**Kick-off: powered hand orthosis**

People whose hand stays weak after a stroke can often reach for a cup but not open or close the fingers on it. Our orthopaedic dealers want a soft, battery-powered hand orthosis for daily practice at home. We start with the left hand, at 100 sets a year. Dealers fit it in one visit and change worn pieces themselves.

**It must**
- open and close all four fingers, with the thumb held opposed and every fingertip bare;
- hold household things up to 0.5 kg and about 65 mm across, and keep holding without drawing motor power;
- open or close fully within 2 s;
- run 3 hours on a charge, from our 12 V, 1 A adapter with its 5.5 x 2.1 mm plug;
- weigh at most 200 g on the hand and 1 kg in all;
- keep anything carried off the hand within 300 x 125 x 85 mm, on a 40 mm belt or on a table, with the hand free to work 700 mm away;
- fit wrists of 155 to 190 mm and hands of 185 to 210 mm girth;
- press on the skin with no more than 20 kPa in a steady grip;
- survive a 20 N sideways knock at its fingertip end.

**Safety and care**
- The other hand alone works it, without reaching for the belt.
- One stop control acts without software. With no power at all, a push of at most 40 N must end the grip.
- Small cells stay behind a cover that needs a tool.
- Whatever touches skin wipes clean or comes off for washing. Use is indoors and dry.

**Money**

Aim for a direct cost of €900 a set, with all tooling under €20,000.

**Means**

We have an assembly and electronics bench, a small lathe and mill, and sewing machines. Nearby suppliers do injection and rubber moulding, casting, sheet metal, plastic and metal printing, thermoforming, textile cutting, springs, plating and circuit boards.

# The design

**How hard the fingers must press**

Half a kilogram weighs 4.9 N. With the object squeezed between fingers and palm at a friction of 0.4, the fingers need 4.9 / (2 x 0.4) = 6.1 N together, about 1.5 N each. That is little force, but it acts some 70 mm from the knuckles, so each pair of fingers needs about 0.2 N m.

**Motors off the hand**

A miniature linear servo that pushes 40 N weighs 56 g and is 118 mm between its eyes. Two on the hand would add 112 g to about 150 g of harness, over the 200 g limit. So the motors sit in a box and drive the hand through 0.8 m leads. An air bladder in the same space would need about 0.2 N m / (200 mm² x 9 mm) = 110 kPa, with pump and valves, and it only pushes one way.

**Two channels for four fingers**

One servo for everything would leave each tendon 20 N, and after losses about 0.4 N a finger. Four servos at their 26 mm spacing would widen the box by 52 mm, past its limit. Two it is: index with middle, ring with little.

**A tendon that pushes and pulls**

Pull cables need a second set across the palm to close the hand. I use one push-pull core per tendon, on the back of the fingers. It runs through a chain of seven links and a tip fitting, pinned at 13.5 mm. Pushing curls the chain; pulling straightens it.

The lead bends through perhaps 250°, and at a liner friction of 0.1 it passes 65 %: 40 x 0.65 = 26 N. At 11 mm above the first pin that gives 0.29 N m. Two spring strands, which keep the curve even, take with the core 4.6 N mm/° x 20° = 0.09 N m. The remaining 0.20 N m gives 1.4 N at each ring of the first tendon and 1.7 N on the second, 6.2 N in all. The core's height falls to 2 mm toward the tip, in step with the moment that the rings leave there.

Curling round a 65 mm object takes 12 mm of core, and reaching the hinge stops 16. I allow 7 for play in the lead and 5 for stretch, and use 30 mm of the servo's 50.

**Keeping the core and the links from folding**

The 1.5 mm strand has a bending stiffness of about 4.6 x 57.3 x 13.5 / 3 = 1,190 N mm². Free for at most 7.6 mm between links, it buckles near π² x 1,190 / 7.6² = 200 N, twice the servo's peak. Over an open 30 mm stroke in the box it would buckle at 13 N with hinged ends and 52 N with clamped ones. There a 2.5 mm steel terminal slides in a 45 mm brass guide instead.

A knock at the nose bends the first hinge's tongue, 114 mm back. At 20 N the plain bending stress at its pin hole is 20 x 114 / (4.55 x 9.5² / 6) = 33 MPa, against 48 MPa for PA12. The tongues narrow from 9.5 to 6 mm as the moment falls, and each is too wide for the next fork, so the links go together in one order only.

**Rings that must slide**

Finger joints and tendon hinges don't share centres, so the straps have to travel along the tendon. Each is a silicone figure of eight, 10 mm wide, with the finger about 21 mm from the tendon's middle. Such a ring locks at a friction of 10 / (2 x 21) = 0.24, which bare silicone exceeds. A slit PTFE liner on the knitted sock slides at about 0.1. The tendon's nose swells to 19.5 mm against loops of 15.8 mm and keeps the rings on.

**Holding on to the back of the hand**

Both tendons together rock the harness with 0.4 N m. Straps alone would roll, so a 2.4 mm PA12 plate spreads the load. The hand strap holds it down near the knuckles, and its tail presses about 30 mm behind: 0.4 / 0.03 = 13 N, peaking near 14 kPa through a foam pad. A woven tape inside the hand strap carries the pull. Each tendon's clip slides across the hand onto a dovetail and snaps there. Buttoned links set wrist and palm girth. Shock cord from the wrist strap holds the thumb.

**A box as long as its drive line**

Servo, stroke, clevis and guide lie in one line, which makes the shell 244.5 mm long. Folding that line over a pulley is no use to a core that pushes. The servos' thrust closes in an aluminium channel, so the plastic shell doesn't carry it. Board and battery lie alongside. Two skids under the floor are loops for the belt.

**Letting go without power**

The servo's screw holds about 45 N unpowered. That saves the battery, but it would trap a hand after a fault. So a sprung gate holds both leads by their necks. Its green button lets them slide out 25.5 mm, more than the 24 mm from grip to open hand. With two leads at 45 N and two sliding faces, a bare gate whose grease is gone would pass a friction of 0.2, take over 40 N and could trap the hand. So both its faces carry 0.5 mm PTFE linings, pressed on low pegs because glue doesn't hold on PTFE: at a friction of 0.1 the push is 18 N plus about 4 N of spring. Separately, a latching stop button cuts the servos' supply.

**Power, wires and controls**

A 7.4 V, 1.8 Ah pack holds 13.3 Wh, or 4.4 W over 3 hours. Both servos stalled draw 2 x 6 V x 0.65 A = 7.8 W, so they may work about half the time. No wire leaves the box. A radio remote on a lanyard works the hand, and a keypad on the lid backs it up.

**Eight moulds and no injection tools**

There are 28 different PA12 pieces. Injection tools even at €2,000 each would cost €56,000, so all are sintered. The hinge holes are then drilled, because powder printing is too coarse for a 2.5 mm pin fit. Silicone straps, rings and reliefs need seven compression moulds, and the foam pad one. The frame is laser cut and bent, and the small metal fittings are turned or milled. The palm link's face and the gate's linings are cut from sheet, and the leads' sleeves are sewn. Servos, switches, battery, socks, link pins and screws are bought.

**Assembly and care**

Each tendon is pinned from the clip outward, and its strands are fed in from the nose. In the box, rear bracket, guide block and lined gate go on the frame first, then leads, cores and servos. Cores are clamped at the tip with the rods run back and the tendons straight. The frame drops into the base as one unit. Clips and rings come off by hand and socks pull off. Seven screws open the lid.

**Check against the brief**

- *Four fingers, thumb opposed, bare tips:* met, with up to 43 to 62° at the knuckles and 67 to 85° at the middle joints. The hand makes no full fist, so thin handles are held poorly; the buyer must say whether they count.
- *0.5 kg:* to be tested. 6.2 N against 6.1 N leaves no margin on slippery things. A hot drink could drop, so the palm link has a glued face of soft 3 mm polyurethane sheet that stands out at least 0.9 mm past its steel studs, and tests must show a friction of 0.8 on it. With 0.4 left at the fingers, 4.9 / (0.8 + 0.4) = 4.1 N would then do.
- *Hold without motor power:* the screw keeps the rated 40 N, against about 45 N. What the grip loses as straps and rings creep isn't shown; a long hold has to be tested.
- *2 s:* to be tested. 30 mm at 20 mm/s takes 1.5 s, but the servo slows under load.
- *3 hours:* to be tested; it holds if the motors push up to half the time. The adapter's plug fits.
- *Mass:* to be weighed. About 150 g on the hand. My 720 g budget for the set is overrun: the pieces add up to about 800 g before cores, strands and sheaths. That leaves about 200 g under 1 kg for those, which have to be weighed too.
- *Size:* met, 270.5 x 111 x 73.5 mm over strain reliefs, feet and stop button. Belt: met, the loops take 42 x 4 mm. 700 mm reach: to be tried; 0.8 m of lead leaves under 100 mm for bends, and may have to be longer.
- *Girths:* met, about 150 to 195 mm and 180 to 216 mm. The rings come in two bores, 18 and 15 mm, so unusual fingers need others.
- *20 kPa:* missed. The plate's tail presses near 14 kPa, to which the straps' own tension has to be added, but the hand strap, 14 mm wide with 8 N a leg, presses about 8 / (14 x 15) = 38 kPa round the hand's edge. Padding alone won't cure that: strap and tape must be 30 mm wide there, for 8 / (30 x 15) = 18 kPa, which leaves 1 N a leg for buttoning it tight and takes room beside the thumb. How so wide a strap passes between the thumb's base and the knuckles has still to be worked out. The model below doesn't have it yet, and no set may go out before it does.
- *20 N knock:* to be tested. The hinges' 33 MPa leaves out the hole's notch and the pressed pin; worked out with both, it must stay under 48 MPa, or the hinges must grow. A knock outward exceeds the clip's detent, about 15 N, but it strikes 114 + 23 = 137 mm ahead of a rail 16 mm long. Like a cocked ring, the clip locks there from a friction of 16 / (2 x 137) = 0.06, and dry PA12 rubs at 0.2 or more. Tests must show that clip and rail hold.
- *One-handed control, stop without software:* met, by the remote's button and the stop's own contact. But main switch, stop and release are on the box; if the buyer rules out reaching to the belt for them too, they must move.
- *Release under 40 N:* to be tested, about 22 N on the PTFE linings. Once friction passes 0.2 it takes over 40 N and could trap the hand, so the tests must include worn linings, and the leads' coated sleeves, which rub in the strain reliefs.
- *Cells behind a tool:* met, two screws close the remote.
- *Cleaning:* met on the hand, with silicone, skinned foam, coated webbing, removable socks and a thumb cord that unties. Met on the forearm too: the leads' sleeves can touch the skin there and are glued on, so a bare knit could not be washed. Theirs has a polyurethane coat that wipes clean.
- *Cost:* not costed. Sintering, few moulds and stock servos serve it, but neither the €900 nor the €20,000 is shown. The latter allows €2,500 a mould; suppliers must price both before release.
- *Dealers:* fitting in one visit and changing a worn core have to be tried.

design.py (build123d, millimetres) builds the pieces and their assembly, and ends with product, the parts list, where each made piece names the folder of its shop programs. Its other words: bodies: what moves as one, the first standing still; joins: how the copies of a body hold; joints: a tree, each at 0 in the pose drawn; after: joints that move first; holds_by: the pair that keeps a setting, or hand, or load; flexible: thin and springy; stops: copies that meet at the end of a range; loops: pins that close a linkage; couples: gears, screws, belts and cables; springs: their two ends; cables: drawn only; order: each copy with the way it comes from, and how far; show: about six seconds of the product at work; stands: false if it is held, hung or bolted down; prop: only held or worked on; slings: cloth or cord fast to two bodies; bends: pressed aside as the other moves; in_place: wound, tied or threaded where it sits; yearly: how many are made in a year; spec: the ratings, loads, sizes and flows of such a product; drives: what moves each axis; tools: tool points with their payload; harnesses: wires and cables with their ends, holds and runs, cut to length. Part 1 of 3:

FILE: design.py
import functools
import math

from build123d import *


# The left hand lies on its little-finger edge: x toward the fingers, y out of its back, z toward the thumb.
# Hand frame: x along the clips, zero at the front lower edge of clip A, z from the table.
HAND = Location((26.5, 44, 0), (0, 0, -28))
ROOTS = {"A": (0, 0, 64), "B": (2, -7, 24)}  # A moves index and middle, B ring and little; the hand's arch sets B lower

# Tendon: a chain of pinned links, curled by one push-pull core and straightened by two spring strands. At each pin the core's lever
# matches the strands' moment and that of equal loads on the tendon's two rings, so the chain keeps its shape and both fingers press alike.
FIRST_PIN, PITCH, PIN_Y = 9, 13.5, 4.1
BENDS = {"A": (20, 17, 12, 8, 5, 5, 8, 16), "B": (20, 20, 12, 5, 4, 5, 8, 13)}  # degrees at each pin, round the fruit
LEVERS = {"A": (11, 9.6, 7.6, 5.6, 3.7, 2.3, 2, 2.6), "B": (11, 9.8, 6.8, 3.9, 2.3, 2, 2, 2.6)}  # the core above each pin
SHUT_BENDS = {"A": (26, 22, 15.5, 10.5, 7, 15, 12, 22), "B": (26, 26, 17, 10, 10, 11, 13, 17)}  # the tongues stop them here, with the rings short of the nose
BACK_CURL = 0.26  # degrees for each mm of lever, where the links' faces meet and the hand is flat
BACK_LAND, SHUT_LAND, HINGE_RELIEF = 11, 5.5, 0.4  # the stop faces meet only from so far above and before the pin, and fall away by so much toward it
TIP = len(BENDS["A"])  # the tip fitting's number in the chain
DEPTH = 18
WIDTH, CORNER, CLOTH = 15, 3, 0.5
BEAD_X, BEAD_W = (11, 14.5), 19.5  # the nose swells from the width of the rings' loops to this, and keeps them on
NOSE_ROWS = [(PITCH / 2, DEPTH, WIDTH, 0), (BEAD_X[0], DEPTH, WIDTH + 1, 0.7), (BEAD_X[1], 17.5, BEAD_W, 1.8), (17.5, 15, BEAD_W - 1, 2.2), (19.5, 10, 14, 1.5)]  # x from the last pin, depth, width, droop
TONGUES = (9.5, 9, 8.5, 8, 7.5, 7, 6.5, 6)  # widths, for 28 N sideways on the nose; each is too wide for the next fork, so the links go together in one order only
EYE_R, TONGUE_REACH = 3.5, 7.3  # round the pin, and past it
DOWEL_D, DOWEL_L, DOWEL_TIGHT, DOWEL_FREE = 2.5, 14, 2.45, 2.6  # ISO 2338, pressed in the tongue and running in the fork
CUFF_L, CUFF_GROOVE = 3, 0.6
SLEEVE = {"cuff": (0, 2), "middle": (2, 4), "outer": (4, 6), "toe": (6, 8)}  # one seamless bought sock, drawn in four lengths that each bend between two links
CORE_D, CORE_HOLE, CHANNEL_D, SHEATH_D, LEAD_D = 1.5, 1.6, 2, 5, 13
LEAD_RIBS, RIB_PITCH, RIB_DEPTH = 7, 7, 0.3
SLIT_X, SLIT_Y, SLIT_LEVER = -2.5, -1.5, 5  # under this lever the core runs through a slit in the tongue
STRAND_D, STRAND_Y, STRAND_Z, STRAND_X = 1.5, 7.5, 4, (-4.5, 12)  # the spring strands are glued in the tip fitting and slide in the clip; their ends there
NIPPLE_D, NIPPLE_L, NIPPLE_AT, SET_SCREW_L = 5, 7.5, (12.5, LEVERS["A"][-1]), 4  # core clamp in the tip fitting
MARK_AT, MARK_D = (PITCH / 2, 6), 3  # a dimple tells the links of tendon B
PLAY, SLIDING_PLAY = 0.2, 0.3  # a side, between printed pieces that are pushed together, and that move
STROKE = (-24, 6)  # rod travel from the grip to hand open, and to where its locknut meets the guide ferrule

# Clip and transition housing
CLIP_L, CLIP_H = 27, 19
CLIP_W = 16
DOVETAIL_X, DOVETAIL_NECK, DOVETAIL_TOP, DOVETAIL_H = -14, 5.4, 8.4, 2.7
DOVETAIL_PLAY, RAIL_LEAD_IN, SHOULDER_W, SHOULDER_T = 0.15, 0.6, 12, 3
LAND_X, LAND_W, LAND_L = 8.5, 2, 12  # the clip stands on a hard land before and behind its rail
CATCH_W, CATCH_T, CATCH_L, CATCH_SLIT, DETENT_Z, DETENT_H = 6, 1.6, 13, 0.6, -3.5, 1  # the clip goes on with 12 N and comes off with 20 at most
CATCH_ROOM = 1.5  # over the catch, whose tip rises further than its detent
RAMP_L, RAMP_W = 2.2, 3  # lifts the detent onto the rail
SPIGOT_L, SPIGOT_H, SPIGOT_W, SPIGOT_Y = 8, 10.4, 11.4, 11.3
LOCK_SCREW, PILOT_D = (-22.5, CLIP_H, -3.7), 1.6  # a thread-forming screw of 2 mm holds the housing in the clip
HOUSING_ROWS = [(-70, -2.7, 9.8, 12), (-64, -2.5, 10, 12.3), (-58, -2.3, 10.1, 12.6), (-52, -2, 10.6, 13), (-47, -1.6, 12.3, 13.7),
                (-42, -1.2, 15, 14.5), (-37, -0.7, 18, 15.3), (-32, -0.3, 19, 15.6), (-CLIP_L, 0, 19, 15.6)]  # x, underside, top
INLET, INLET_L = Location((-69, 3.4, 0), (0, 0, 12)), 51.5  # the ferrule's seat, with x along the core, and the way from there into the clip
FERRULE_FLATS, FERRULE_COLLAR_L, FERRULE_D, FERRULE_SLEEVE_L = 8, 4, 6.6, 8
FERRULE_THREAD, FERRULE_PITCH, FERRULE_STUB, FERRULE_LEAD_IN = 5, 0.8, 8, 0.5
FERRULE_NECK, FERRULE_NECK_L, LINER_D, SOCKET_D, SOCKET_L = 3.9, 1.5, 2, SHEATH_D + 0.1, 10
NUT_X, NUT_FLATS, NUT_T = 4, 8, 2.5  # an ISO 4035 M5 nut lies captive in the housing; the ferrule is tightened in it to 0.5 N m
SIGHT_AT, SIGHT_L, SIGHT_W = (-30.5, 10.5), 4, 1.3  # the core shows in this slot

# Straps
STRAP_T, SKIN_GAP = 2, 0.1
WRIST_X, WRIST_W = -76, 20
PALM_W, PALM_FLARE, PALM_EDGE = 14, 25, 0.6
SADDLE_END, SADDLE_W, SADDLE_NECK = -26, 58, 38
PLATE_X, PLATE_RIM, PLATE_T, PLATE_LIFT = (-60, -16, -2.5), 3, 2.4, 1.6  # its tail lies in a pocket under the saddle, lifts it, and ends 16 short of the wrist
PLATE_CORNERS, PLATE_EDGE = (8, 2), 0.8  # radii at its tail and front, and toward the hand
PLATE_STUDS = [(-52, 39), (-34, 39)]  # x, z
CUSHION_T, CUSHION_RIM, CUSHION_ROOM = 3.2, 2, 2.2  # a foam pad stands out round the plate, and the straps squeeze it by a third
BUTTON_NECK, BUTTON_HEAD, BUTTON_HEAD_H = 4.4, 7.5, 1.5  # mushroom studs of the plate
TAPE_W, TAPE_T, TAPE_COVER, TAPE_SQUEEZE = 12, 0.4, 1, 0.17  # woven tape inside the hand strap, the silicone toward the skin, and how far the studs bed in it
TAPE_SLOT = 27  # longer than a rail's window, so that the strap still stretches over the rail
STUD_ANGLES, STUD_D, STUD_NECK, STUD_H = (29, 58, 87, 174, 203), 4.8, 3.6, 7  # from the thumb side round under the wrist
TAB_ANGLE, EYE_ANGLE = 101.5, -5
WRIST_GAP = (98, 165)  # the link draws the strap's ends together: about 150 to 195 mm of girth
LINK_STEP = 14.5  # degrees from hole to hole of the link, about 7 mm of girth
LINK_HOLES = [STUD_ANGLES[2] + LINK_STEP * k for k in (0, *range(2, 10))]
PALM_GAP, PALM_SET, PALM_Y, PALM_T = 28, 40, -42.5, 1.5  # a link of coated webbing closes the hand strap
PALM_HOLES = ((0, 12), (32, 40, 48, 56))  # for each of the two studs: 180 to 216 mm of girth
PALM_HOLE, PALM_SLIT_L, PALM_SLIT_W = 3.2, 3.2, 1.5  # buttonholes, slit away from the pull
PALM_FACE_T, PALM_FACE_GAP = 3, 8  # soft polyurethane sheet on the link, 0.9 proud of the studs' heads when it is pressed flat, and the width of its slots round them
PALM_NECK, PALM_NECK_L, PALM_HEAD, PALM_HEAD_H, PALM_FLANGE, PALM_FLANGE_T, PALM_STUD_R = 3, 3.4, 5.5, 1, 9, 0.5, 0.6  # steel studs, set through the tape
RING_W, RING_T, RING_SLACK = 10, 1.2, 0.4
RING_SIZES = {"Finger ring": (18, 19, 9.5), "Small finger ring": (15, 17.5, 9)}  # bore, and the finger's middle below and beside the tendon's
LINER_T = 0.3  # PTFE in the tendon's loop
THUMB_BORE, THUMB_OVAL, THUMB_W, THUMB_T, CORD_D = 21, 2, 12, 1.4, 2.8
THUMB_LOOP, THUMB_ROLL = Location((-0.5, -26.4, 77), (0, 0, -38)), Rot(15, 0, 0)

# The wearer's arm and hand, in the hand frame: x, y, z, turn of the section, half thickness, half width, fullness, arch of the back
ARM_ROWS = [(-222, -116, 78, 28, 42, 42, 2, 0), (-188, -98, 70, 28, 39.5, 40, 2, 0), (-153, -79, 62, 28, 34, 36, 2, 0), (-117, -58, 52, 18, 28, 32, 2.1, 0),
            (-87, -42.5, 45, 0, 23.5, 30, 2.4, 0), (-66, -39.5, 45, 0, 23, 31, 2.4, 0), (-47, -33.5, 44.5, 0, 21, 37, 2.8, 0.1), (-28, -26, 44.5, 0, 15.5, 41.3, 3.2, 0.2),
            (-14, -25, 44.5, 0, 15, 42.2, 3.2, 0.21), (-1, -25, 44.5, 0, 14.5, 41.8, 3.2, 0.21), (9, -27, 44.5, 0, 11, 39, 3, 0.14), (14, -29, 44.5, 0, 4, 32, 2.6, 0.04)]
WRIST_ROW = (WRIST_X, -41, 45, 0, 23.2, 30.3, 2.4, 0)
THUMB_ROWS = [(-38, 42, 52, -70, 12), (-37, 32, 55, -68, 21), (-36, 20, 58, -62, 23.5), (-33, 7, 64, -54, 20), (-25, -5, 71, -45, 15), (-14, -16, 76, -40, 12),
              (-5.5, -22.5, 77, -38, 10.6), (3, -29.2, 77, -38, 10.6), (8.5, -33.5, 77, -38, 7), (10.7, -35.2, 77, -38, 2)]  # in the product's frame: x, y, z, heading, radius
PHALANGES = {"Short": (35, 20, 20), "Medium": (45, 26, 23), "Long": (49, 27, 20)}
FINGER_RADII = {"Short": (9.4, 8, 7.7, 6.2), "Medium": (11.4, 9.6, 9.2, 7), "Long": (11.4, 9.6, 9.2, 7)}  # knuckle, middle joint, end joint, tip
# tendon, side of it, size, ring along the tendon, ring past the middle joint, and the bend of knuckle, middle and end joint
FINGERS = {"index": ("A", 1, "Medium", 84, 18, (36, 44, 27)), "middle": ("A", -1, "Long", 96.5, 21, (41, 48, 16)),
           "ring": ("B", 1, "Medium", 88, 20, (41, 38, 16)), "little": ("B", -1, "Short", 58, 12, (22, 53, 14))}
KNUCKLE_RANGE, END_JOINT_RANGE = (-10, 90), (0, 30)
RING_BACK, RING_END = 34, FIRST_PIN + (TIP - 1) * PITCH + BEAD_X[0] - RING_W / 2  # a ring slides so far back as the hand opens, and out to the nose's bead at most
FRUIT_AT, FRUIT_D, FRUIT_L = (-4, -30), 65, 70

# Motor box, in its own frame: x from the servos' rear eyes toward the leads, z from its underside
FOOT_H, SKID_H, SKID_W, BELT_W, BELT_T = 3, 6.5, 14, 42, 4  # it stands on two skids, which are loops for a 40 mm belt or a wheelchair's strap
BOX = Location((180, 245, FOOT_H + SKID_H), (0, 0, 180))
BOX_X, BOX_Y, BOX_H, BOX_R, WALL, SPLIT_Z, LIP_H = (-20, 224.5), (-39, 72), 37, 8, 2.5, 29, 2
LID_RIBS_X, LID_RIB_Y, LID_RIB_H = (88, 147), 32, 3
LID_HOLE, LID_COUNTERBORE = 3.8, 6.5  # for M3, with room for the lengths of two sintered shells to differ
BOX_SCREWS = [(x, y) for x in (BOX_X[0] + 6.5, LID_RIBS_X[1], BOX_X[1] - 6.5) for y in (BOX_Y[0] + 6.5, BOX_Y[1] - 6.5)] + [(32, LID_RIB_Y)]
SKIDS_X, FEET_Y = (BOX_X[0] + 18, BOX_X[1] - 18), (BOX_Y[0] + 12, BOX_Y[1] - 12)
BOX_FEET = [(x, y) for x in SKIDS_X for y in FEET_Y]
BOSS_Z, BOSS_D, INSERT_D, CLINCH_D, M3_CLEAR = 6.5, 8.6, 4, 4.2, 3.4
FRAME_X, FRAME_W, FRAME_H, FRAME_T = (-16, 206.5), 54, 8.3, 1.5
FLANGE_END, BULKHEAD_W, BULKHEAD_H, BULKHEAD_HOLE = FRAME_X[1] - 6, 44, 19.5, 9  # the frame's end is bent up and takes the leads' pull
FRAME_SCREWS = (24, 80, 160)
FRAME_WINDOWS, WINDOW_L, WINDOW_W = [(x, y) for x in (86, 138) for y in (-12, 12)], 44, 10
DECK = BOSS_Z + FRAME_T
SERVO_Y = {"A": -13, "B": 13}
SERVO_W, SERVO_H, SERVO_BODY_END, SERVO_TUBE, ROD_D, EYE_W, PIN_D, FORK_W = 18, 20, 58, 15, 9, 6, 4, 12
SERVO_CLOSED, SERVO_RESERVE = 118, 1  # between the eyes; travel left with the hand open
AXIS_Z = DECK + SERVO_H / 2
ROD_EYE = SERVO_CLOSED + SERVO_RESERVE - STROKE[0]
BRACKET_SCREWS, BRACKET_FOOT, CLAMP_SCREWS = (-10.5, -0.5), 6, (39, 52)
BRACKET_PEGS, CLAMP_PEG, PEG_D, PEG_HOLE = [(-8, -13), (-8, 13)], (sum(CLAMP_SCREWS) / 2, 0), 3.6, 4
CLAMP_SEAT, WASHER_D, WASHER_T = 21, 7, 0.5  # ISO 7089 M3
CLEVIS_X, CLEVIS_H, CLEVIS_SLOT, CLEVIS_THROAT, CLEVIS_R = (-5, 14), 8, 7, 6.8, 2.2  # the rod's eye floats 0.5 each way in the fork
PIN_L, PIN_PLAY, PIN_HEAD_D, PIN_HEAD_H = FORK_W + 2.5, 0.04, 6, 1.5
GROOVE_Z, GROOVE_D, GROOVE_W = FORK_W + 0.3, 3.2, 0.65  # for a DIN 6799 3.2 clip
TERMINAL_D, TERMINAL_PITCH, TERMINAL_L, TERMINAL_THREAD, TERMINAL_AT = 2.5, 0.45, 37, 11, 18  # M2.5; it stays 10 deep in its guide with the hand open
STRAND_HOLE, TERMINAL_SOCKET, LOCKNUT_T = 1.3, 10, 1.25
GUIDE_D, GUIDE_L, GUIDE_BORE, GUIDE_NECK = 8, 45, 2.7, 6  # the guide ferrule's bore holds the core straight over the whole stroke; its neck has 22 mm2
GUIDE_X = ROD_EYE + STROKE[1] + CLEVIS_X[1] + LOCKNUT_T  # its tail is the rod's hard stop
GUIDE_CLIP_AT, GUIDE_CLIP_D, GUIDE_CLIP_T, GUIDE_GROOVE_W = 4.5, 12, 0.7, 0.75  # a DIN 6799 6 clip keeps it in the box
# Release: a sprung gate holds both guide ferrules by their necks. Its button lets them slide out, which slackens both cores with no power.
GATE_T, GATE_W, GATE_FOOT, GATE_TRAVEL, LEAD_TRAVEL = 5, 41, 5.5, 3, 25.5  # on its linings it takes 22 N at full grip
GATE_LINING_T = 0.5  # PTFE on both faces, within the gate's thickness
LINING_PEGS_Y, LINING_PEG_D, LINING_PEG_HOLE, LINING_PEG_SUNK = (-5.5, 5.5), 3, 2.95, 0.1  # the linings are pressed on pegs 0.4 high, and the gate's 0.3 of room keeps them there
GATE_X = FRAME_X[1] - FRAME_T - GATE_T / 2
NECK_AT, NECK_L = GATE_X - GATE_T / 2 - PLAY - GUIDE_X, GATE_T + 2 * PLAY  # from the guide ferrule's tail
RELEASE_D, RELEASE_FLANGE, RELEASE_FLANGE_T = 16, 19, 2.5  # the button lies flush in the lid; its flange stops under the lid and on the frame
RELEASE_Z = BOSS_Z + BULKHEAD_H + GATE_TRAVEL
SPRING_D, SPRING_WIRE, SPRING_COILS, SPRING_FREE, SPRING_L, SPRING_PEG = 4, 0.4, 8, 15.5, 11, 2.6
BLOCK_X, BLOCK_H, BLOCK_SCREWS, BLOCK_PEGS = (165, GATE_X - GATE_T / 2 - SLIDING_PLAY), 17, (176, 188), [(168, 0), (196, 0)]
RELIEF_NECK, RELIEF_FLANGE, RELIEF_L, RELIEF_SQUEEZE = 17, 22, 26, 0.25
PACK_AT, PACK_L, PACK_W, PACK_H = (180, 49), 52, 34, 20.5
PAD_L, PAD_W, PAD_T, PAD_R = 36, 18, 8, 2  # floor and lid squeeze the pads by 28 %, with about 25 N
BOARD_AT, BOARD_L, BOARD_W, BOARD_T, BOARD_R = (96, 49.5), 92, 38, 1.6, 2
BOARD_HOLES = [(x * (BOARD_L / 2 - 4), y * (BOARD_W / 2 - 4)) for x in (-1, 1) for y in (-1, 1)]
JACK_X, JACK_Z, LAMP_AT = 27, 6.5, (-30, 9)  # on the board
SOCKETS = {"J1": (41.5, -2.5), "J3": (-41.5, 7), "J4": (-41.5, -3.5), "J5": (-4, -15), "J6": (-17, -15), "J7": (14, 13.5)}  # pin 1: battery, main switch, stop button, servos, keypad
LIGHT_PIPE = (BOARD_AT[0] + LAMP_AT[0], BOARD_AT[1] + LAMP_AT[1], BOX_H)
MAIN_SWITCH, STOP_BUTTON, KEYPAD = Pos(38, 57, BOX_H), Pos(8, 50, BOX_H), Pos(117, 50, BOX_H)  # all are pressed down against the table, with one hand
ROCKER_PIVOT, ROCKER_TILT, STOP_PANEL, STOP_KEY_W, STOP_KEY_R = 0.75, 11, 2, 1.5, 9.6  # as the switches are sold
KEYPAD_L, KEYPAD_W, KEYPAD_T = 40, 20, 0.8

# Leads, 0.8 m long: from the housing along the back of the forearm
LEAD_WAYS = {"A": [(-64, 83.5, 61), (-90, 81.5, 49), (-120, 75.5, 30), (-155, 69, 19), (-210, 66, 18), (-280, 70, 20), (-345, 98, 21), (-372, 164, 21), (-345, 230, 21), (-275, 257, 21), (-180, 258, 24)],
             "B": [(-70, 77.5, 20), (-110, 69, 10), (-155, 55, 7), (-210, 49, 7), (-280, 50, 7), (-348, 76, 7), (-376, 141, 7), (-348, 205, 7), (-278, 231, 7), (-180, 232, 17)]}

# Remote
REMOTE = Location((145.4, -41.6, 0), (0, 0, -11))
REMOTE_L, REMOTE_W, REMOTE_H, REMOTE_EGG, REMOTE_ROUND, REMOTE_WALL = 49.6, 29.4, 14, 0.13, 4.6, 1.2
REMOTE_BOARD_T, REMOTE_BOARD_INSET = 0.8, 2.4
REMOTE_SCREWS, REMOTE_POST_D = [(-19.3, 0), (19.3, 0)], 4.6  # clamp the board and keep the cell from children
BUTTON_X, BUTTON_D, DISH_D, TACT_H = 6.5, 10, 21, 1.5
SLIDER_ANGLE, LANYARD_ANGLE = 243, 128  # round the outline, from the blunt end
SLIDE_TRAVEL, TACT_TRAVEL, STOP_TRAVEL = 1.5, 0.25, 4  # of the switches

UP = (Align.CENTER, Align.CENTER, Align.MIN)
DOWN = (Align.CENTER, Align.CENTER, Align.MAX)
TO_X, TO_Y = Rot(0, 90, 0), Rot(-90, 0, 0)  # turn a piece's z onto x or y
FLIP = Rot(180, 0, 0)


def point(place, *p):
    return (place * Pos(*p)).position


def way(place, *v):
    return point(place, *v) - place.position


def even(rows, count):
    """Rows at even steps on curves that pass through the given ones and never overshoot them."""
    steps = [math.dist(a, b) for a, b in zip(rows, rows[1:])]
    rates = [[(v - u) / h for u, v in zip(a, b)] for a, b, h in zip(rows, rows[1:], steps)]
    slopes = [rates[0], *([2 * p * q / (p + q) if p * q > 0 else 0 for p, q in zip(a, b)] for a, b in zip(rates, rates[1:])), rates[-1]]
    out = []
    for i in range(count):
        s, k = i * sum(steps) / (count - 1), 0
        while k < len(steps) - 1 and s > steps[k]:
            s, k = s - steps[k], k + 1
        t, h = s / steps[k], steps[k]
        out.append([(1 + 2 * t) * (1 - t) ** 2 * a + t * (1 - t) ** 2 * h * p + t * t * (3 - 2 * t) * b + t * t * (t - 1) * h * q
                    for a, b, p, q in zip(rows[k], rows[k + 1], slopes[k], slopes[k + 1])])
    return out


def link_places(tendon):
    """Each link, and last the tip fitting, on its rear pin, in the clip's frame."""
    places = [Pos(FIRST_PIN - PITCH, PIN_Y)]
    for bend in BENDS[tendon]:
        places.append(places[-1] * Pos(PITCH, 0) * Rot(0, 0, -bend))
    return places[1:]


def along_tendon(tendon, length):
    """The number of the link that lies so far from the clip, and the place on it."""
    k = int((length - FIRST_PIN) // PITCH)
    return k + 1, link_places(tendon)[k] * Pos(length - FIRST_PIN - k * PITCH, 0)


# ---------------------------------------------------------------- tendon

def tendon_section(inset, x=0, depth=DEPTH, width=WIDTH, droop=0):
    """The tendon's outline across x, about the line of its pins."""
    with BuildSketch(Plane.YZ.offset(x)) as section:
        with Locations((depth / 2 - PIN_Y - droop, 0)):
            RectangleRounded(depth - 2 * inset, width - 2 * inset, CORNER - inset)
    return section.sketch.face()


def nose(inset):
    with BuildPart() as bead:
        loft([tendon_section(inset, *row) for row in NOSE_ROWS])
        if inset:
            split(bisect_by=Plane.YZ.offset(NOSE_ROWS[-1][0] - inset), keep=Keep.BOTTOM)
    return bead.part


@functools.cache
def tendon_body(tendon, inset, first=0, last=TIP):
    """The finger section as one solid from the middle of one link to that of another, with an arc over each pin; link 0 is the clip."""
    places = link_places(tendon)
    with BuildPart() as body:
        if first == 0:
            extrude(Pos(0, PIN_Y) * tendon_section(inset), FIRST_PIN - PITCH / 2, dir=(1, 0, 0))
        for place, bend in zip(places[first:last], BENDS[tendon][first:last]):
            centre = point(place, PITCH / 2, -PITCH / 2 / math.tan(math.radians(bend / 2)), 0)
            revolve(place * tendon_section(inset, PITCH / 2), Axis(centre, (0, 0, 1)), bend)
        if last == TIP:
            add(places[-1] * nose(inset))
    return body.part


def cuff():
    with BuildPart() as hem:
        extrude(Pos(0, PIN_Y) * tendon_section(CLOTH / 2), CUFF_L, dir=(1, 0, 0))
        extrude(Pos(0, PIN_Y) * tendon_section(CLOTH + CUFF_GROOVE, depth=DEPTH + CUFF_GROOVE / 2), CUFF_L, dir=(1, 0, 0), mode=Mode.SUBTRACT)
    return hem.part


def make_finger_sleeve(tendon, length):
    # Its elastic cuff sits in the clip's groove; it pulls off for washing
    first, last = SLEEVE[length]
    with BuildPart() as sleeve:
        add(tendon_body(tendon, 0, first, last))
        add(tendon_body(tendon, CLOTH, first, last), mode=Mode.SUBTRACT)
        if first == 0:
            add(cuff())
    return sleeve.part


def forked_blank(tendon, k, length):
    """The body of a link or the tip fitting, on pin k. Its rear face stops the opening, the roof of its fork the closing."""
    lever = LEVERS[tendon][k]
    lean, reach = math.tan(math.radians(BACK_CURL * lever)), TONGUE_REACH + SLIDING_PLAY
    with BuildPart() as blank:
        with BuildSketch():
            Polygon((0, -EYE_R), (length, -EYE_R), (length, DEPTH), (lean * DEPTH, DEPTH), (lean * BACK_LAND, BACK_LAND), (HINGE_RELIEF, 0), align=None)
            Circle(EYE_R)
            if length > PITCH:
                with Locations((EYE_R, 0)):
                    Rectangle(length - EYE_R, 2 * DEPTH, align=(Align.MIN, Align.CENTER))
        extrude(amount=WIDTH, both=True)
        add(link_places(tendon)[k].inverse() * tendon_body(tendon, CLOTH, k, min(k + 2, TIP)), mode=Mode.INTERSECT)
        with BuildSketch():
            Polygon((-reach, -DEPTH), (reach, -DEPTH), (reach, EYE_R), (SHUT_LAND, EYE_R), (0, EYE_R + HINGE_RELIEF), (-reach, EYE_R + HINGE_RELIEF), align=None)
        extrude(amount=TONGUES[k] / 2 + PLAY, both=True, mode=Mode.SUBTRACT)
        if EYE_R < lever < SLIT_LEVER:  # the core's bore opens into the roof
            Box(2 * reach, 2 * lever, CHANNEL_D + PLAY, mode=Mode.SUBTRACT)
        Hole(DOWEL_FREE / 2)
        add(strand_ways(0), mode=Mode.SUBTRACT)
    return blank.part


def tongue(tendon, k):
    with BuildPart() as lug:
        with BuildSketch():
            heel, toe = [tuple(Vector(x, EYE_R).rotate(Axis.Z, -SHUT_BENDS[tendon][k]))[:2] for x in (0, TONGUE_REACH)]
            Polygon((-1, -EYE_R), (0, -EYE_R), (toe[0], 0.5 - EYE_R), toe, heel, (0, EYE_R), (-1, EYE_R), align=None)
            Circle(TONGUE_REACH, mode=Mode.INTERSECT)
        extrude(amount=TONGUES[k] / 2, both=True)
        chamfer(lug.edges().filter_by(GeomType.CIRCLE), 0.4)
    return lug.part


def cheek_room(k):
    """Room on both sides of a tongue for the next fork, and the pin's hole."""
    with BuildPart() as room:
        with BuildSketch():
            with Locations((0, -EYE_R)):
                SlotCenterToCenter(2 * EYE_R, 2 * (EYE_R + SLIDING_PLAY), rotation=90)
        extrude(amount=WIDTH, both=True)
        Box(2 * DEPTH, 2 * DEPTH, TONGUES[k], mode=Mode.SUBTRACT)
        Cylinder(DOWEL_TIGHT / 2, WIDTH)
    return room.part


def bore_mouth():
    """To thread a core or strand by; it stands 1 mm before its face."""
    with BuildPart() as mouth:
        Cone(CHANNEL_D / 2 + 0.7, CHANNEL_D / 2 - 0.3, 3, align=UP)
    return mouth.part


def core_way(start, end, rise):
    """The core's bore is arched, half way between its straight and its curled shape."""
    start, end = Vector(start), Vector(end)
    past = (end - start).normalized()
    with BuildPart() as bore:
        with BuildLine():
            path = SagittaArc(start - past, end + past, rise)
        with BuildSketch(Plane(path @ 0, z_dir=path % 0)):
            Circle(CHANNEL_D / 2)
        sweep()
        with Locations(Plane(path @ 0, z_dir=path % 0)):
            add(bore_mouth())
    return bore.part


def strand_ways(x):
    """The spring strands' bores, from a face at x onward."""
    with BuildPart() as bores:
        with Locations(*[Pos(x - 1, STRAND_Y, side * STRAND_Z) * TO_X for side in (-1, 1)]):
            Cylinder(CHANNEL_D / 2, CLIP_L + FIRST_PIN, align=UP)
            add(bore_mouth())
    return bores.part


def make_link(tendon, number):
    rear, front = LEVERS[tendon][number - 1:number + 1]
    with BuildPart() as link:
        add(forked_blank(tendon, number - 1, PITCH))
        with Locations((PITCH, 0)):
            add(tongue(tendon, number))
            add(cheek_room(number), mode=Mode.SUBTRACT)
        if front < SLIT_LEVER:
            with BuildSketch(Pos(PITCH, 0)):
                roof = front + CHANNEL_D / 2 + 2 * SLIDING_PLAY
                Polygon((SLIT_X, SLIT_Y), (TONGUE_REACH + 1, SLIT_Y), (TONGUE_REACH + 1, roof), (SLIT_X, roof), align=None)
            extrude(amount=(CHANNEL_D + PLAY) / 2, both=True, mode=Mode.SUBTRACT)
        add(core_way((0, rear), (PITCH, front), 0.3), mode=Mode.SUBTRACT)
        if tendon == "B":
            with Locations((*MARK_AT, WIDTH / 2 - CLOTH)):
                Cylinder(MARK_D / 2, 1, mode=Mode.SUBTRACT)
    return link.part


def make_tip_fitting():  # alike on both tendons
    with BuildPart() as fitting:
        add(forked_blank("A", TIP - 1, NOSE_ROWS[-1][0]))
        with Locations(Pos(-1, NIPPLE_AT[1]) * TO_X):
            Cylinder(CHANNEL_D / 2, 2 * PITCH, align=UP, mode=Mode.SUBTRACT)  # the core is drawn to length by its tail, which is then cut off
            add(bore_mouth(), mode=Mode.SUBTRACT)
        with BuildSketch():  # the clamp goes in from below, and its screws keep it between the walls
            SlotCenterPoint((NIPPLE_AT[0], -EYE_R), NIPPLE_AT, NIPPLE_D + PLAY)
        extrude(amount=NIPPLE_L / 2 + PLAY, both=True, mode=Mode.SUBTRACT)
        with Locations(NIPPLE_AT):
            Hole(M3_CLEAR / 2)
    return fitting.part


def make_core_clamp():
    with BuildPart() as clamp:
        Cylinder(NIPPLE_D / 2, NIPPLE_L)
        chamfer(clamp.edges().filter_by(GeomType.CIRCLE), 0.3)
        Hole(1.5)  # M3; a set screw from each end bites the core where its coat is stripped
        Cylinder(CORE_HOLE / 2, NIPPLE_D, rotation=(0, 90, 0), mode=Mode.SUBTRACT)
    return clamp.part


def dovetail(grow=0):
    neck, top, brow = DOVETAIL_NECK / 2 + grow, DOVETAIL_TOP / 2 + grow, DOVETAIL_H - 0.3 + min(grow, 0)
    with BuildSketch() as outline:
        Polygon((-neck, -10), (neck, -10), (neck, 0), (top, brow), (top, DOVETAIL_H + grow), (-top, DOVETAIL_H + grow), (-top, brow), (-neck, 0), align=None)
    return outline.sketch.face()


def detent(grow=0):
    """The cone under the clip's catch; its flank stands at 45 degrees."""
    with BuildPart() as cone:
        with Locations(Pos(DOVETAIL_X, DOVETAIL_H + DOVETAIL_PLAY, DETENT_Z) * TO_Y):
            Cone(0.8, 0.8 + DETENT_H + grow, DETENT_H + grow, align=DOWN)
    return cone.part


def make_clip():  # alike on both tendons
    with BuildPart() as clip:
        with Locations((0, PIN_Y - EYE_R)):  # the nose carries the first link and the sleeve
            Box(FIRST_PIN, DEPTH, CLIP_W, align=(Align.MIN, Align.MIN, Align.CENTER))
        add(tendon_body("A", CLOTH, 0, 1), mode=Mode.INTERSECT)
        add(cuff(), mode=Mode.SUBTRACT)
        with Locations((FIRST_PIN, PIN_Y)):
            add(tongue("A", 0))
            add(cheek_room(0), mode=Mode.SUBTRACT)
        with BuildPart() as block:
            with Locations((-CLIP_L / 2, CLIP_H / 2)):
                Box(CLIP_L, CLIP_H, CLIP_W)
            chamfer(block.edges().filter_by(Axis.X).group_by(Axis.Y)[-1], 1.6)
            fillet(block.edges().filter_by(Axis.X), 0.5)
        for side in (-1, 1):  # the front lower corners clear the knuckles
            with BuildSketch(Plane.XY.offset(side * (WIDTH / 2 - 1))):
                Polygon((-3, -0.5), (0.5, -0.5), (0.5, 2.5), align=None)
            extrude(amount=side * 4, mode=Mode.SUBTRACT)
        mouth = [(CLIP_W / 2 - RAIL_LEAD_IN, DOVETAIL_PLAY), (CLIP_W / 2, DOVETAIL_PLAY + RAIL_LEAD_IN)]
        loft([Pos(DOVETAIL_X, 0, side * z) * dovetail(grow) for side in (-1, 1) for z, grow in mouth[::side]], ruled=True, mode=Mode.SUBTRACT)
        with Locations((DOVETAIL_X, DOVETAIL_H + DOVETAIL_PLAY, CATCH_L / 2)):  # a catch springs in the groove's roof
            Box(CATCH_W + 2 * CATCH_SLIT, CATCH_T + CATCH_ROOM, CLIP_W, align=(Align.CENTER, Align.MIN, Align.MAX), mode=Mode.SUBTRACT)
            Box(CATCH_W, CATCH_T, CATCH_L, align=(Align.CENTER, Align.MIN, Align.MAX))
        add(detent())
        with BuildSketch(Plane.YZ.offset(-CLIP_L)):
            with Locations((SPIGOT_Y, 0)):
                RectangleRounded(SPIGOT_H + 2 * PLAY, SPIGOT_W + 2 * PLAY, 1)
        extrude(amount=SPIGOT_L + PLAY, mode=Mode.SUBTRACT)
        add(core_way(point(INLET, INLET_L, 0, 0), (FIRST_PIN, PIN_Y + LEVERS["A"][0]), 0.9), mode=Mode.SUBTRACT)
        with Locations((0, PIN_Y)):
            add(strand_ways(SPIGOT_L + PLAY - CLIP_L), mode=Mode.SUBTRACT)
        with Locations(Pos(LOCK_SCREW) * TO_Y):
            CounterSinkHole(1.15, 2, 4, 90)
    return clip.part


def make_transition_housing():
    with BuildPart() as housing:
        for x, low, high, width in HOUSING_ROWS:
            with BuildSketch(Plane.YZ.offset(x)):
                with Locations(((low + high) / 2, 0)):
                    RectangleRounded(high - low, width, 2.5)
        loft()
        with BuildSketch(Plane.YZ.offset(-CLIP_L)):
            with Locations((SPIGOT_Y + PLAY, 0)):  # the screw draws the spigot against the pocket's roof
                RectangleRounded(SPIGOT_H, SPIGOT_W, 1)
        extrude(amount=SPIGOT_L)
        chamfer(housing.faces().sort_by(Axis.X)[-1].edges(), 0.4)
        with Locations(INLET * TO_X):
            Cylinder(FERRULE_FLATS / 2 + 1, 5, align=DOWN, mode=Mode.SUBTRACT)
            Cylinder(FERRULE_THREAD / 2 + 0.1, FERRULE_STUB + 0.5, align=UP, mode=Mode.SUBTRACT)
            Cylinder(CHANNEL_D / 2 + PLAY, INLET_L + 1, align=UP, mode=Mode.SUBTRACT)
        with BuildSketch(Plane(INLET * Pos(NUT_X, 0) * TO_X)):  # the nut slides in from the far side
            RegularPolygon(NUT_FLATS / 2 + 0.1, 6, major_radius=False)
            Rectangle(CLIP_W, NUT_FLATS + 0.2, align=(Align.MIN, Align.CENTER))
        extrude(amount=NUT_T + 2 * PLAY, mode=Mode.SUBTRACT)
        with BuildSketch():
            with Locations(SIGHT_AT):
                SlotOverall(SIGHT_L, SIGHT_W, rotation=90)
        extrude(amount=CLIP_W, mode=Mode.SUBTRACT)
        with Locations(Pos(LOCK_SCREW) * TO_Y):
            Cylinder(PILOT_D / 2, 10, align=DOWN, mode=Mode.SUBTRACT)
    return housing.part


def make_ferrule():
    length = FERRULE_COLLAR_L + FERRULE_SLEEVE_L
    with BuildPart() as ferrule:
        with BuildSketch(Plane.XZ):
            stub, neck, sleeve = FERRULE_THREAD / 2, FERRULE_NECK / 2, FERRULE_D / 2
            Polygon((0, -length), (sleeve, -length), (sleeve, 0), (neck, 0), (neck, FERRULE_NECK_L), (stub, FERRULE_NECK_L),
                    (stub, FERRULE_STUB - FERRULE_LEAD_IN), (stub - FERRULE_LEAD_IN, FERRULE_STUB), (0, FERRULE_STUB), align=None)
        revolve(axis=Axis.Z)
        with BuildSketch():
            RegularPolygon(FERRULE_FLATS / 2, 6, major_radius=False)
        extrude(amount=-FERRULE_COLLAR_L)
        Hole(LINER_D / 2)
        with Locations((0, 0, -length)):
            Cylinder(SOCKET_D / 2, SOCKET_L, align=UP, mode=Mode.SUBTRACT)  # crimped on the sheath
    return ferrule.part


def make_guide_ferrule():  # the lead's end in the box
    r, sleeve, length = GUIDE_D / 2, FERRULE_D / 2, GUIDE_L + FERRULE_SLEEVE_L
    with BuildPart() as ferrule:
        with BuildSketch(Plane.XZ):
            Polygon((0, 0), (r - FERRULE_LEAD_IN, 0), (r, FERRULE_LEAD_IN), (r, GUIDE_L), (sleeve, GUIDE_L), (sleeve, length), (0, length), align=None)
            for z, width in ((GUIDE_CLIP_AT, GUIDE_GROOVE_W), (NECK_AT, NECK_L)):
                with Locations((GUIDE_NECK / 2, z)):
                    Rectangle(r, width, align=Align.MIN, mode=Mode.SUBTRACT)
        revolve(axis=Axis.Z)
        Hole(GUIDE_BORE / 2)
        with Locations((0, 0, length)):
            Cylinder(SOCKET_D / 2, SOCKET_L, align=DOWN, mode=Mode.SUBTRACT)  # crimped on the sheath
    return ferrule.part


# ---------------------------------------------------------------- straps

def skin_point(row, angle, grow, lift=0):
    """A point round the arm, by its angle from the thumb side toward the palm; lift raises the back of the hand only."""
    x, y, z, turn, thick, wide, full, arch = row
    s, c = -math.sin(math.radians(angle)), math.cos(math.radians(angle))
    r = (abs(s) ** full + abs(c) ** full) ** (-1 / full)
    across = r * c * (wide + grow)
    return point(Location((x, y, z), (0, 0, turn)), 0, r * s * (thick + grow + (arch * across + lift if s > 0 else 0)), across)


@functools.cache
def arm_body(grow=0, lift=0, sink=0):
    """Without sink, the form that the straps and the plate lie on; with it, the wearer's own, whose back lies under the pad."""
    with BuildPart() as arm:
        outlines = []
        for row in even(ARM_ROWS, 32):
            back = lift - sink * min(max((row[0] - WRIST_X) / (PLATE_X[0] - CUSHION_RIM - WRIST_X), 0), 1)
            outlines.append(Edge.make_spline([skin_point(row, 200 + 20 * k, grow, back) for k in range(18)], periodic=True, parameters=list(range(19))))
        loft([Face(Wire([outline])) for outline in outlines])
    return arm.part


def on_wrist(angle):
    """A place on the wrist strap's outside, with z pointing outward."""
    before, here, after = [skin_point(WRIST_ROW, angle + step, SKIN_GAP + STRAP_T) for step in (-2, 0, 2)]
    return Plane(here, x_dir=(1, 0, 0), z_dir=(after - before).cross(Vector(1, 0, 0))).location


def wrist_sector(start, end, width):
    with BuildPart() as sector:
        with BuildSketch(Plane(WRIST_ROW[:3], x_dir=(0, 0, 1), z_dir=(1, 0, 0))):
            Polygon((0, 0), *[tuple(Vector(60, 0).rotate(Axis.Z, a))[:2] for a in (start + (end - start) * k / 4 for k in range(5))], align=None)
        extrude(amount=width / 2, both=True)
    return sector.part


BACK = Plane((0, 10, ARM_ROWS[-1][2]), x_dir=(1, 0, 0), z_dir=(0, -1, 0))  # looks down on the back of the hand


PALM = Pos(DOVETAIL_X, PALM_Y, BACK.origin.Z + PALM_SET / 2) * Rot(90, 0, -90)  # the palm link's first hole; x runs toward the little finger


def saddle_half_width(x):
    front = WRIST_X + WRIST_W / 2
    return (SADDLE_NECK + (SADDLE_W - SADDLE_NECK) * (x - front) / (SADDLE_END - front)) / 2


@functools.cache
def plate_studs():
    """Places on the saddle's outside, with z pointing outward."""
    hits = [arm_body(SKIN_GAP + STRAP_T, PLATE_LIFT).find_intersection_points(Axis((x, BACK.origin.Y, z), BACK.z_dir))[0] for x, z in PLATE_STUDS]
    return [Plane(at, z_dir=normal).location for at, normal in hits]


@functools.cache
def palm_studs():
    """Places on the tape's inside, with z pointing outward."""
    rays = [Axis(point(PALM, x, 0, 0), way(PALM, 0, 0, -1)) for x in (0, PALM_SET)]
    return [Plane(at, z_dir=normal).location for at, normal in (arm_body(SKIN_GAP + TAPE_COVER + TAPE_SQUEEZE, PLATE_T).find_intersection_points(ray)[0] for ray in rays)]


def mushroom():
    """A stud, about the underside of its head."""
    with BuildPart() as stud:
        Cylinder(BUTTON_HEAD / 2, BUTTON_HEAD_H, align=UP)
        fillet(stud.edges().group_by(Axis.Z)[-1], 1)
        Cylinder(BUTTON_NECK / 2, STRAP_T, align=DOWN)
    return stud.part


def plate_block(grow, lift=PLATE_T):
    """The plate, its pocket in the saddle or its pad, solid down into the hand."""
    tail, waist, front = PLATE_X
    with BuildPart() as block:
        with BuildSketch(BACK) as plan:
            half = [(x, saddle_half_width(min(x, waist)) - PLATE_RIM + grow) for x in (tail - grow, waist, front + grow)]
            Polygon(*[(x, -z) for x, z in half], *half[::-1], align=None)
            for corners, radius in zip(plan.vertices().group_by(Axis.X), (PLATE_CORNERS[0], *PLATE_CORNERS)):
                fillet(corners, radius + grow)
        extrude(amount=40)
        add(arm_body(SKIN_GAP, lift), mode=Mode.INTERSECT)
    return block.part


def make_wrist_strap():
    front, neck = WRIST_X + WRIST_W / 2, SADDLE_NECK / 2
    with BuildPart() as strap:
        with BuildSketch(BACK) as plan:
            half = [(front - WRIST_W, 45), (front, 45), (front, neck), (SADDLE_END, SADDLE_W / 2)]
            Polygon(*[(x, -z) for x, z in half], *half[::-1], align=None)
            fillet(plan.vertices().filter_by(lambda v: abs(v.Y) < neck + 1), 9)
        extrude(amount=45)
        with Locations((WRIST_X, WRIST_ROW[1], BACK.origin.Z)):
            Box(WRIST_W, 80, 90)
        add(arm_body(SKIN_GAP + STRAP_T, PLATE_LIFT), mode=Mode.INTERSECT)
        add(wrist_sector(*WRIST_GAP, 2 * WRIST_W), mode=Mode.SUBTRACT)
        with BuildPart(mode=Mode.PRIVATE) as stud:
            with BuildSketch(Plane.XZ) as profile:
                r = STUD_D / 2
                Polygon((0, -1.4), (r + 1.4, -1.4), (STUD_NECK / 2, 1), (STUD_NECK / 2, STRAP_T + 0.2), (r, STRAP_T + 0.3), (r, STUD_H), (0, STUD_H), align=None)
                fillet(profile.vertices().group_by(Axis.Y)[-1].sort_by(Axis.X)[-1], 1.2)
            revolve(axis=Axis.Z)
        with Locations(*[on_wrist(angle) for angle in STUD_ANGLES]):
            add(stud.part)
        with Locations(on_wrist(EYE_ANGLE) * Pos(0, 0, 2) * TO_X):
            Torus(3.4, 1.5)
        with Locations(*plate_studs()):
            Cylinder(BUTTON_NECK / 2, 2 * STRAP_T, mode=Mode.SUBTRACT)
        add(plate_block(PLAY), mode=Mode.SUBTRACT)
        add(arm_body(SKIN_GAP), mode=Mode.SUBTRACT)
    return strap.part


def make_wrist_link():
    with BuildPart() as link:
        add(wrist_sector(LINK_HOLES[0] - LINK_STEP, LINK_HOLES[-1] + LINK_STEP, WRIST_W - 4))
        add(arm_body(SKIN_GAP + 2 * STRAP_T, PLATE_LIFT), mode=Mode.INTERSECT)
        with Locations(on_wrist(TAB_ANGLE) * Pos(4, 0, 7) * TO_Y):
            Cylinder(7.5, 2.5)  # pull tab
        with Locations(*[on_wrist(angle) for angle in LINK_HOLES]):
            Cylinder(STUD_NECK / 2, 10, mode=Mode.SUBTRACT)  # buttons over the studs, and so sets the girth
        add(arm_body(SKIN_GAP + STRAP_T, PLATE_LIFT), mode=Mode.SUBTRACT)
    return link.part


def lands():
    """Under one clip."""
    with BuildPart() as ribs:
        with Locations(*[(DOVETAIL_X + side * LAND_X, -4) for side in (-1, 1)]):
            Box(LAND_W, 8, LAND_L)
        chamfer(ribs.edges().filter_by(Axis.X).group_by(Axis.Y)[-1], RAIL_LEAD_IN)
    return ribs.part


def rail_place(root):
    """The middle of a clip's rail, with z toward the middle of the hand."""
    return Pos(root) * Pos(DOVETAIL_X, 0) * Rot(0, 180 * (root[2] > BACK.origin.Z), 0)


def rail_window(root):
    with BuildPart() as window:
        with Locations(rail_place(root) * Pos(0, -12, SHOULDER_T / 2)):
            Box(DOVETAIL_NECK, 40, CLIP_W + SHOULDER_T, align=(Align.CENTER, Align.MIN, Align.CENTER))
    return window.part


def strap_openings():
    """Side cores form the rails' windows, and the lands' notches are open to the strap's edges, so that both halves of the mould draw off."""
    with BuildPart() as openings:
        for root in ROOTS.values():
            add(rail_window(root))
            with Locations(*[rail_place(root) * Pos(side * (LAND_X + (PALM_W - LAND_W) / 2), -4) for side in (-1, 1)]):
                Box(PALM_W, 12, LAND_L)
        with Locations((DOVETAIL_X, PALM_Y, BACK.origin.Z)):
            Box(2 * PALM_W, 10, PALM_GAP)
    return openings.part


def tape_band():
    with BuildPart() as band:
        with Locations((DOVETAIL_X, 0)):
            Box(TAPE_W, 200, 200)
        add(arm_body(SKIN_GAP + TAPE_COVER + TAPE_T, PLATE_T), mode=Mode.INTERSECT)
        add(arm_body(SKIN_GAP + TAPE_COVER, PLATE_T), mode=Mode.SUBTRACT)
        with Locations(*[rail_place(root) * Pos(0, -4, SHOULDER_T / 2) for root in ROOTS.values()]):
            Box(DOVETAIL_NECK, 12, TAPE_SLOT, mode=Mode.SUBTRACT)
    return band.part


def make_strap_tape():  # it carries the strap's 8 N a leg, 20 N at the servos' peak, and stretches 0.3 mm in all
    with BuildPart() as tape:
        add(tape_band())
        add(strap_openings(), mode=Mode.SUBTRACT)
        with Locations(*palm_studs()):
            Cylinder(PALM_NECK / 2, STRAP_T, mode=Mode.SUBTRACT)
    return tape.part


def make_palm_stud():
    neck, head, flange, top = PALM_NECK / 2, PALM_HEAD / 2, PALM_FLANGE / 2, PALM_NECK_L + PALM_HEAD_H
    with BuildPart() as stud:
        with BuildSketch(Plane.XZ) as profile:
            Polygon((0, -PALM_FLANGE_T), (flange, -PALM_FLANGE_T), (flange, 0), (neck, 0), (neck, PALM_NECK_L), (head, PALM_NECK_L), (head, top), (0, top), align=None)
            fillet(profile.vertices().sort_by_distance((head, top))[0], PALM_STUD_R)
        revolve(axis=Axis.Z)
    return stud.part


def make_hand_strap(with_inserts=True):
    """Without the room for tape and studs it is the form of its mould."""
    with BuildSketch(Plane.XY.offset(-5)) as side:
        half = [(PALM_W / 2, -60), (PALM_W / 2, -11), (PALM_FLARE - PALM_W / 2, 7)]
        with Locations((DOVETAIL_X, 0)):
            Polygon(*half, *[(-x, y) for x, y in half[::-1]], align=None)
        fillet(side.vertices().group_by(Axis.Y)[1], 12)
    with BuildPart() as strap:
        extrude(side.sketch, amount=100)
        add(arm_body(SKIN_GAP + STRAP_T, PLATE_T), mode=Mode.INTERSECT)
        fillet([edge for edge in strap.edges().filter_by(GeomType.BSPLINE) if abs(edge.center().X - DOVETAIL_X) > TAPE_W / 2], PALM_EDGE)
        with BuildPart():  # a level seat under each clip
            with Locations(*[rail_place(root) * Pos(0, -4) for root in ROOTS.values()]):
                Box(PALM_FLARE, 8, CLIP_W)
            extrude(side.sketch, amount=100, mode=Mode.INTERSECT)
        with Locations(*[rail_place(root) * Pos(0, 4) for root in ROOTS.values()]):
            Box(2 * CLIP_L, 8, CLIP_W + 1, mode=Mode.SUBTRACT)
            Box(SHOULDER_W, 8, CLIP_W + 2 * SHOULDER_T, mode=Mode.SUBTRACT)
        add(strap_openings(), mode=Mode.SUBTRACT)
        add(arm_body(SKIN_GAP, PLATE_T), mode=Mode.SUBTRACT)
        if with_inserts:
            add(tape_band(), mode=Mode.SUBTRACT)
            with Locations(*palm_studs()):
                add(make_palm_stud(), mode=Mode.SUBTRACT)
    return strap.part


def make_palm_link():
    with BuildPart() as link:
        with BuildSketch():
            SlotCenterPoint((PALM_HOLES[1][-1] / 2, 0), (0, 0), PALM_W)
            for holes, inward in zip(PALM_HOLES, (1, -1)):
                with Locations(*[(x, 0) for x in holes]):
                    Circle(PALM_HOLE / 2, mode=Mode.SUBTRACT)
                    SlotCenterPoint((inward * PALM_SLIT_L / 2, 0), (0, 0), PALM_SLIT_W, mode=Mode.SUBTRACT)
        extrude(amount=PALM_T)
    return link.part


def make_palm_face():  # it keeps a cup from slipping, and is glued on the webbing's polyurethane coat; silicone would not hold
    with BuildPart() as face:
        with BuildSketch():
            SlotCenterPoint((PALM_HOLES[1][-1] / 2, 0), (0, 0), PALM_W)
            for holes in PALM_HOLES:
                SlotCenterPoint(((holes[0] + holes[-1]) / 2, 0), (holes[0], 0), PALM_FACE_GAP, mode=Mode.SUBTRACT)
        extrude(amount=PALM_FACE_T)
    return face.part


def make_saddle_plate():
    # The tendons' 0.4 N m rocks it about the hand strap, which takes 16 N; its tail presses on the pad with 13 N, or 14 kPa at most
    with BuildPart() as plate:
        add(plate_block(0))
        add(arm_body(SKIN_GAP), mode=Mode.SUBTRACT)
        fillet(plate.faces().sort_by(SortBy.AREA)[-2:].sort_by(Axis.Y)[0].edges(), PLATE_EDGE)
        with Locations(*plate_studs()):
            add(mushroom())
        with BuildPart():
            for root in ROOTS.values():
                rail = [(-CLIP_W / 2, -RAIL_LEAD_IN), (RAIL_LEAD_IN - CLIP_W / 2, 0), (CLIP_W / 2 + SHOULDER_T, 0)]
                loft([rail_place(root) * Pos(0, 0, z) * dovetail(grow) for z, grow in rail], ruled=True)
                with Locations(rail_place(root) * Pos(0, 0, CLIP_W / 2)):
                    Box(SHOULDER_W, DOVETAIL_H, SHOULDER_T, align=(Align.CENTER, Align.MIN, Align.MIN))
                with BuildSketch(Plane(rail_place(root) * Pos(0, DOVETAIL_H, -CLIP_W / 2) * Rot(0, -90, 0))):
                    Polygon((0, -DETENT_H), (RAMP_L, 0), (0, 0), align=None)
                extrude(amount=RAMP_W / 2, both=True, mode=Mode.SUBTRACT)
                add(Pos(root) * detent(0.1), mode=Mode.SUBTRACT)
                add(Pos(root) * lands())
            add(arm_body(SKIN_GAP, PLATE_LIFT), mode=Mode.SUBTRACT)
    return plate.part


def make_saddle_pad():  # skinned closed-cell foam
    with BuildPart() as pad:
        add(plate_block(CUSHION_RIM, 0))
        add(arm_body(SKIN_GAP - CUSHION_T), mode=Mode.SUBTRACT)
    return pad.part

def tendon_loop(grow):
    with BuildSketch() as loop:
        RectangleRounded(WIDTH + 2 * (RING_SLACK + grow), DEPTH + 2 * (RING_SLACK + grow), CORNER + RING_SLACK + grow)
    return loop.sketch


def liner_place(size):
    _, drop, side = RING_SIZES[size]
    return Pos(side, drop)


def ring_loops(size, grow):
    with BuildSketch() as loops:
        Circle(RING_SIZES[size][0] / 2 + grow)
        add(liner_place(size) * tendon_loop(LINER_T + grow))
    return loops.sketch


def make_finger_ring(size="Finger ring"):
    with BuildPart() as ring:
        with BuildSketch():
            add(ring_loops(size, 2 * RING_T))
            offset(amount=-RING_T)  # rounds the waist between the loops
            add(ring_loops(size, 0), mode=Mode.SUBTRACT)
        extrude(amount=RING_W / 2, both=True)
    return ring.part


def make_ring_liner():  # PTFE on the knit slides at 0.1; the ring would cock and lock from 0.23
    # A knife cut along it lets the fitter stretch the ring over the nose's bead; it is drawn shut
    with BuildPart() as liner:
        with BuildSketch():
            add(tendon_loop(LINER_T))
            add(tendon_loop(0), mode=Mode.SUBTRACT)
        extrude(amount=RING_W / 2, both=True)
    return liner.part


THUMB_EYE = (-(THUMB_BORE + THUMB_OVAL) / 2 - THUMB_T - CORD_D / 2, 0)


def make_thumb_loop():
    with BuildPart() as loop:
        with BuildSketch():
            SlotOverall(THUMB_BORE + THUMB_OVAL + 2 * THUMB_T, THUMB_BORE - THUMB_OVAL + 2 * THUMB_T)
        extrude(amount=THUMB_W / 2, both=True)
        fillet(loop.edges().filter_by(Plane.XY), 0.5)
        with Locations((*THUMB_EYE, -THUMB_W / 2)):
            Cylinder(CORD_D / 2 + 1.5, 3.5, align=UP)
            Hole(CORD_D / 2 + 0.1)
        with BuildSketch():
            SlotOverall(THUMB_BORE + THUMB_OVAL, THUMB_BORE - THUMB_OVAL)
        extrude(amount=THUMB_W, both=True, mode=Mode.SUBTRACT)
    return loop.part


def make_knot():
    with BuildPart() as knot:
        Sphere(1.2 * CORD_D)
        for tilt in (-28, 28):
            Torus(CORD_D, CORD_D / 2 + tilt / 1000, rotation=(tilt, 0, 0))
        Hole(CORD_D / 2)
    return knot.part


@functools.cache
def lead_path(tendon):
    """From the collar of the hand's ferrule to the collar of the box's."""
    start, end = HAND * Pos(ROOTS[tendon]) * INLET, BOX * Pos(GUIDE_X + GUIDE_L, SERVO_Y[tendon], AXIS_Z)
    points = [*[point(start, -x, 0, 0) for x in (FERRULE_COLLAR_L, FERRULE_COLLAR_L + FERRULE_SLEEVE_L)], *map(Vector, LEAD_WAYS[tendon]), *[point(end, x, 0, 0) for x in (60, 30, 0)]]
    return Edge.make_spline(points, [way(start, -1, 0, 0), way(end, -1, 0, 0)], scale=False)


def make_lead_sleeve(tendon):
    path = lead_path(tendon)
    with BuildPart() as sleeve:
        for diameter, mode in ((LEAD_D, Mode.ADD), (FERRULE_D + 0.1, Mode.SUBTRACT)):
            for share in (k / 80 for k in range(81)):
                with BuildSketch(Plane(path @ share, x_dir=(path % share).cross(Vector(0, 0, 1)), z_dir=path % share)):
                    Circle(diameter / 2)
            loft(mode=mode)
        for share in (k * RIB_PITCH / path.length for k in range(1, LEAD_RIBS + 1)):  # it gathers in ribs behind the housing
            with Locations(Plane(path @ share, x_dir=(path % share).cross(Vector(0, 1, 0)), z_dir=path % share)):
                Torus(LEAD_D / 2 + RIB_PITCH / 2 - RIB_DEPTH, RIB_PITCH / 2, mode=Mode.SUBTRACT)
    return sleeve.part


# ---------------------------------------------------------------- drive

CLINCH_X, FRAME_PEGS = [*BRACKET_SCREWS, *CLAMP_SCREWS, *BLOCK_SCREWS], [*BRACKET_PEGS, CLAMP_PEG, *BLOCK_PEGS]


def make_frame():
    with BuildPart() as frame:
        with BuildSketch(Plane.YZ.offset(FRAME_X[0])):
            with Locations((0, FRAME_H)):
                RectangleRounded(FRAME_W, 2 * FRAME_H, 2 * FRAME_T)
                RectangleRounded(FRAME_W - 2 * FRAME_T, 2 * (FRAME_H - FRAME_T), FRAME_T, mode=Mode.SUBTRACT)
                Rectangle(FRAME_W, FRAME_H, align=(Align.CENTER, Align.MIN), mode=Mode.SUBTRACT)
        extrude(amount=FLANGE_END - FRAME_X[0])
        with BuildSketch(Plane.XZ) as bulkhead:
            face, back = FRAME_X[1], FRAME_X[1] - FRAME_T
            Polygon((FLANGE_END, 0), (face, 0), (face, BULKHEAD_H), (back, BULKHEAD_H), (back, FRAME_T), (FLANGE_END, FRAME_T), align=None)
            fillet(bulkhead.vertices().sort_by_distance((face, 0))[0], 2 * FRAME_T)
            fillet(bulkhead.vertices().sort_by_distance((back, FRAME_T))[0], FRAME_T)
        extrude(amount=BULKHEAD_W / 2, both=True)
        with Locations(*[Pos(FRAME_X[1], y, AXIS_Z - BOSS_Z) * TO_X for y in SERVO_Y.values()]):
            Cylinder(BULKHEAD_HOLE / 2, 4 * FRAME_T, mode=Mode.SUBTRACT)
        with BuildSketch():
            with Locations(*FRAME_PEGS):
                Circle(PEG_HOLE / 2)
            with Locations(*FRAME_WINDOWS):
                SlotOverall(WINDOW_L, WINDOW_W)
            with Locations(*[(x, 0) for x in FRAME_SCREWS]):
                Circle(M3_CLEAR / 2)
            with Locations(*[(x, 0) for x in CLINCH_X]):
                Circle(CLINCH_D / 2)  # M3 clinch nuts
        extrude(amount=FRAME_T, mode=Mode.SUBTRACT)
    return frame.part


def peg():
    with BuildPart() as pilot:
        Cylinder(PEG_D / 2, FRAME_T, align=DOWN)
        chamfer(pilot.edges().group_by(Axis.Z)[0], 0.3)
    return pilot.part


def make_rear_bracket():
    with BuildPart() as bracket:
        with Locations((-5, 0)):
            Box(20, 2 * SERVO_Y["B"], BRACKET_FOOT, align=UP)
        for y in SERVO_Y.values():
            with BuildSketch(Plane.XZ.offset(y)) as cheek:
                Polygon((-15, 0), (5, 0), (5, 15.5), (-7, 15.5), (-15, BRACKET_FOOT), align=None)
                fillet(cheek.vertices().group_by(Axis.Y)[-1], 4)
            extrude(amount=FORK_W / 2, both=True)
        with Locations(*[(0, y, 4) for y in SERVO_Y.values()]):
            Box(11, EYE_W + 2 * PLAY, SERVO_H, align=UP, mode=Mode.SUBTRACT)
        with Locations(Pos(0, 0, SERVO_H / 2) * TO_Y):
            Hole(PIN_D / 2 + 0.15)
        with Locations(*[(x, 0) for x in BRACKET_SCREWS]):
            Hole(M3_CLEAR / 2)
        with Locations(*BRACKET_PEGS):
            add(peg())  # these take the servos' thrust
    return bracket.part


def make_servo_clamp():
    middle, span = sum(CLAMP_SCREWS) / 2, 2 * SERVO_Y["B"] + SERVO_W + 2 * PLAY
    with BuildPart() as clamp:
        with BuildSketch(Plane.YZ.offset(middle)) as section:
            with Locations((0, SERVO_H - 1.5)):
                Rectangle(span + 4, 9)
            fillet(section.vertices().group_by(Axis.Y)[-1], 2)
            Rectangle(2 * SERVO_Y["B"], SERVO_H, align=(Align.CENTER, Align.MIN))
            with Locations(*[(y, SERVO_H / 2) for y in SERVO_Y.values()]):
                Rectangle(SERVO_W + 2 * PLAY, SERVO_H, mode=Mode.SUBTRACT)
        extrude(amount=12, both=True)
        with Locations(*[(x, 0, SERVO_H + 3) for x in CLAMP_SCREWS]):
            CounterBoreHole(M3_CLEAR / 2, WASHER_D / 2 + PLAY, SERVO_H + 3 - CLAMP_SEAT)
        with Locations(CLAMP_PEG):
            add(peg())
    return clamp.part
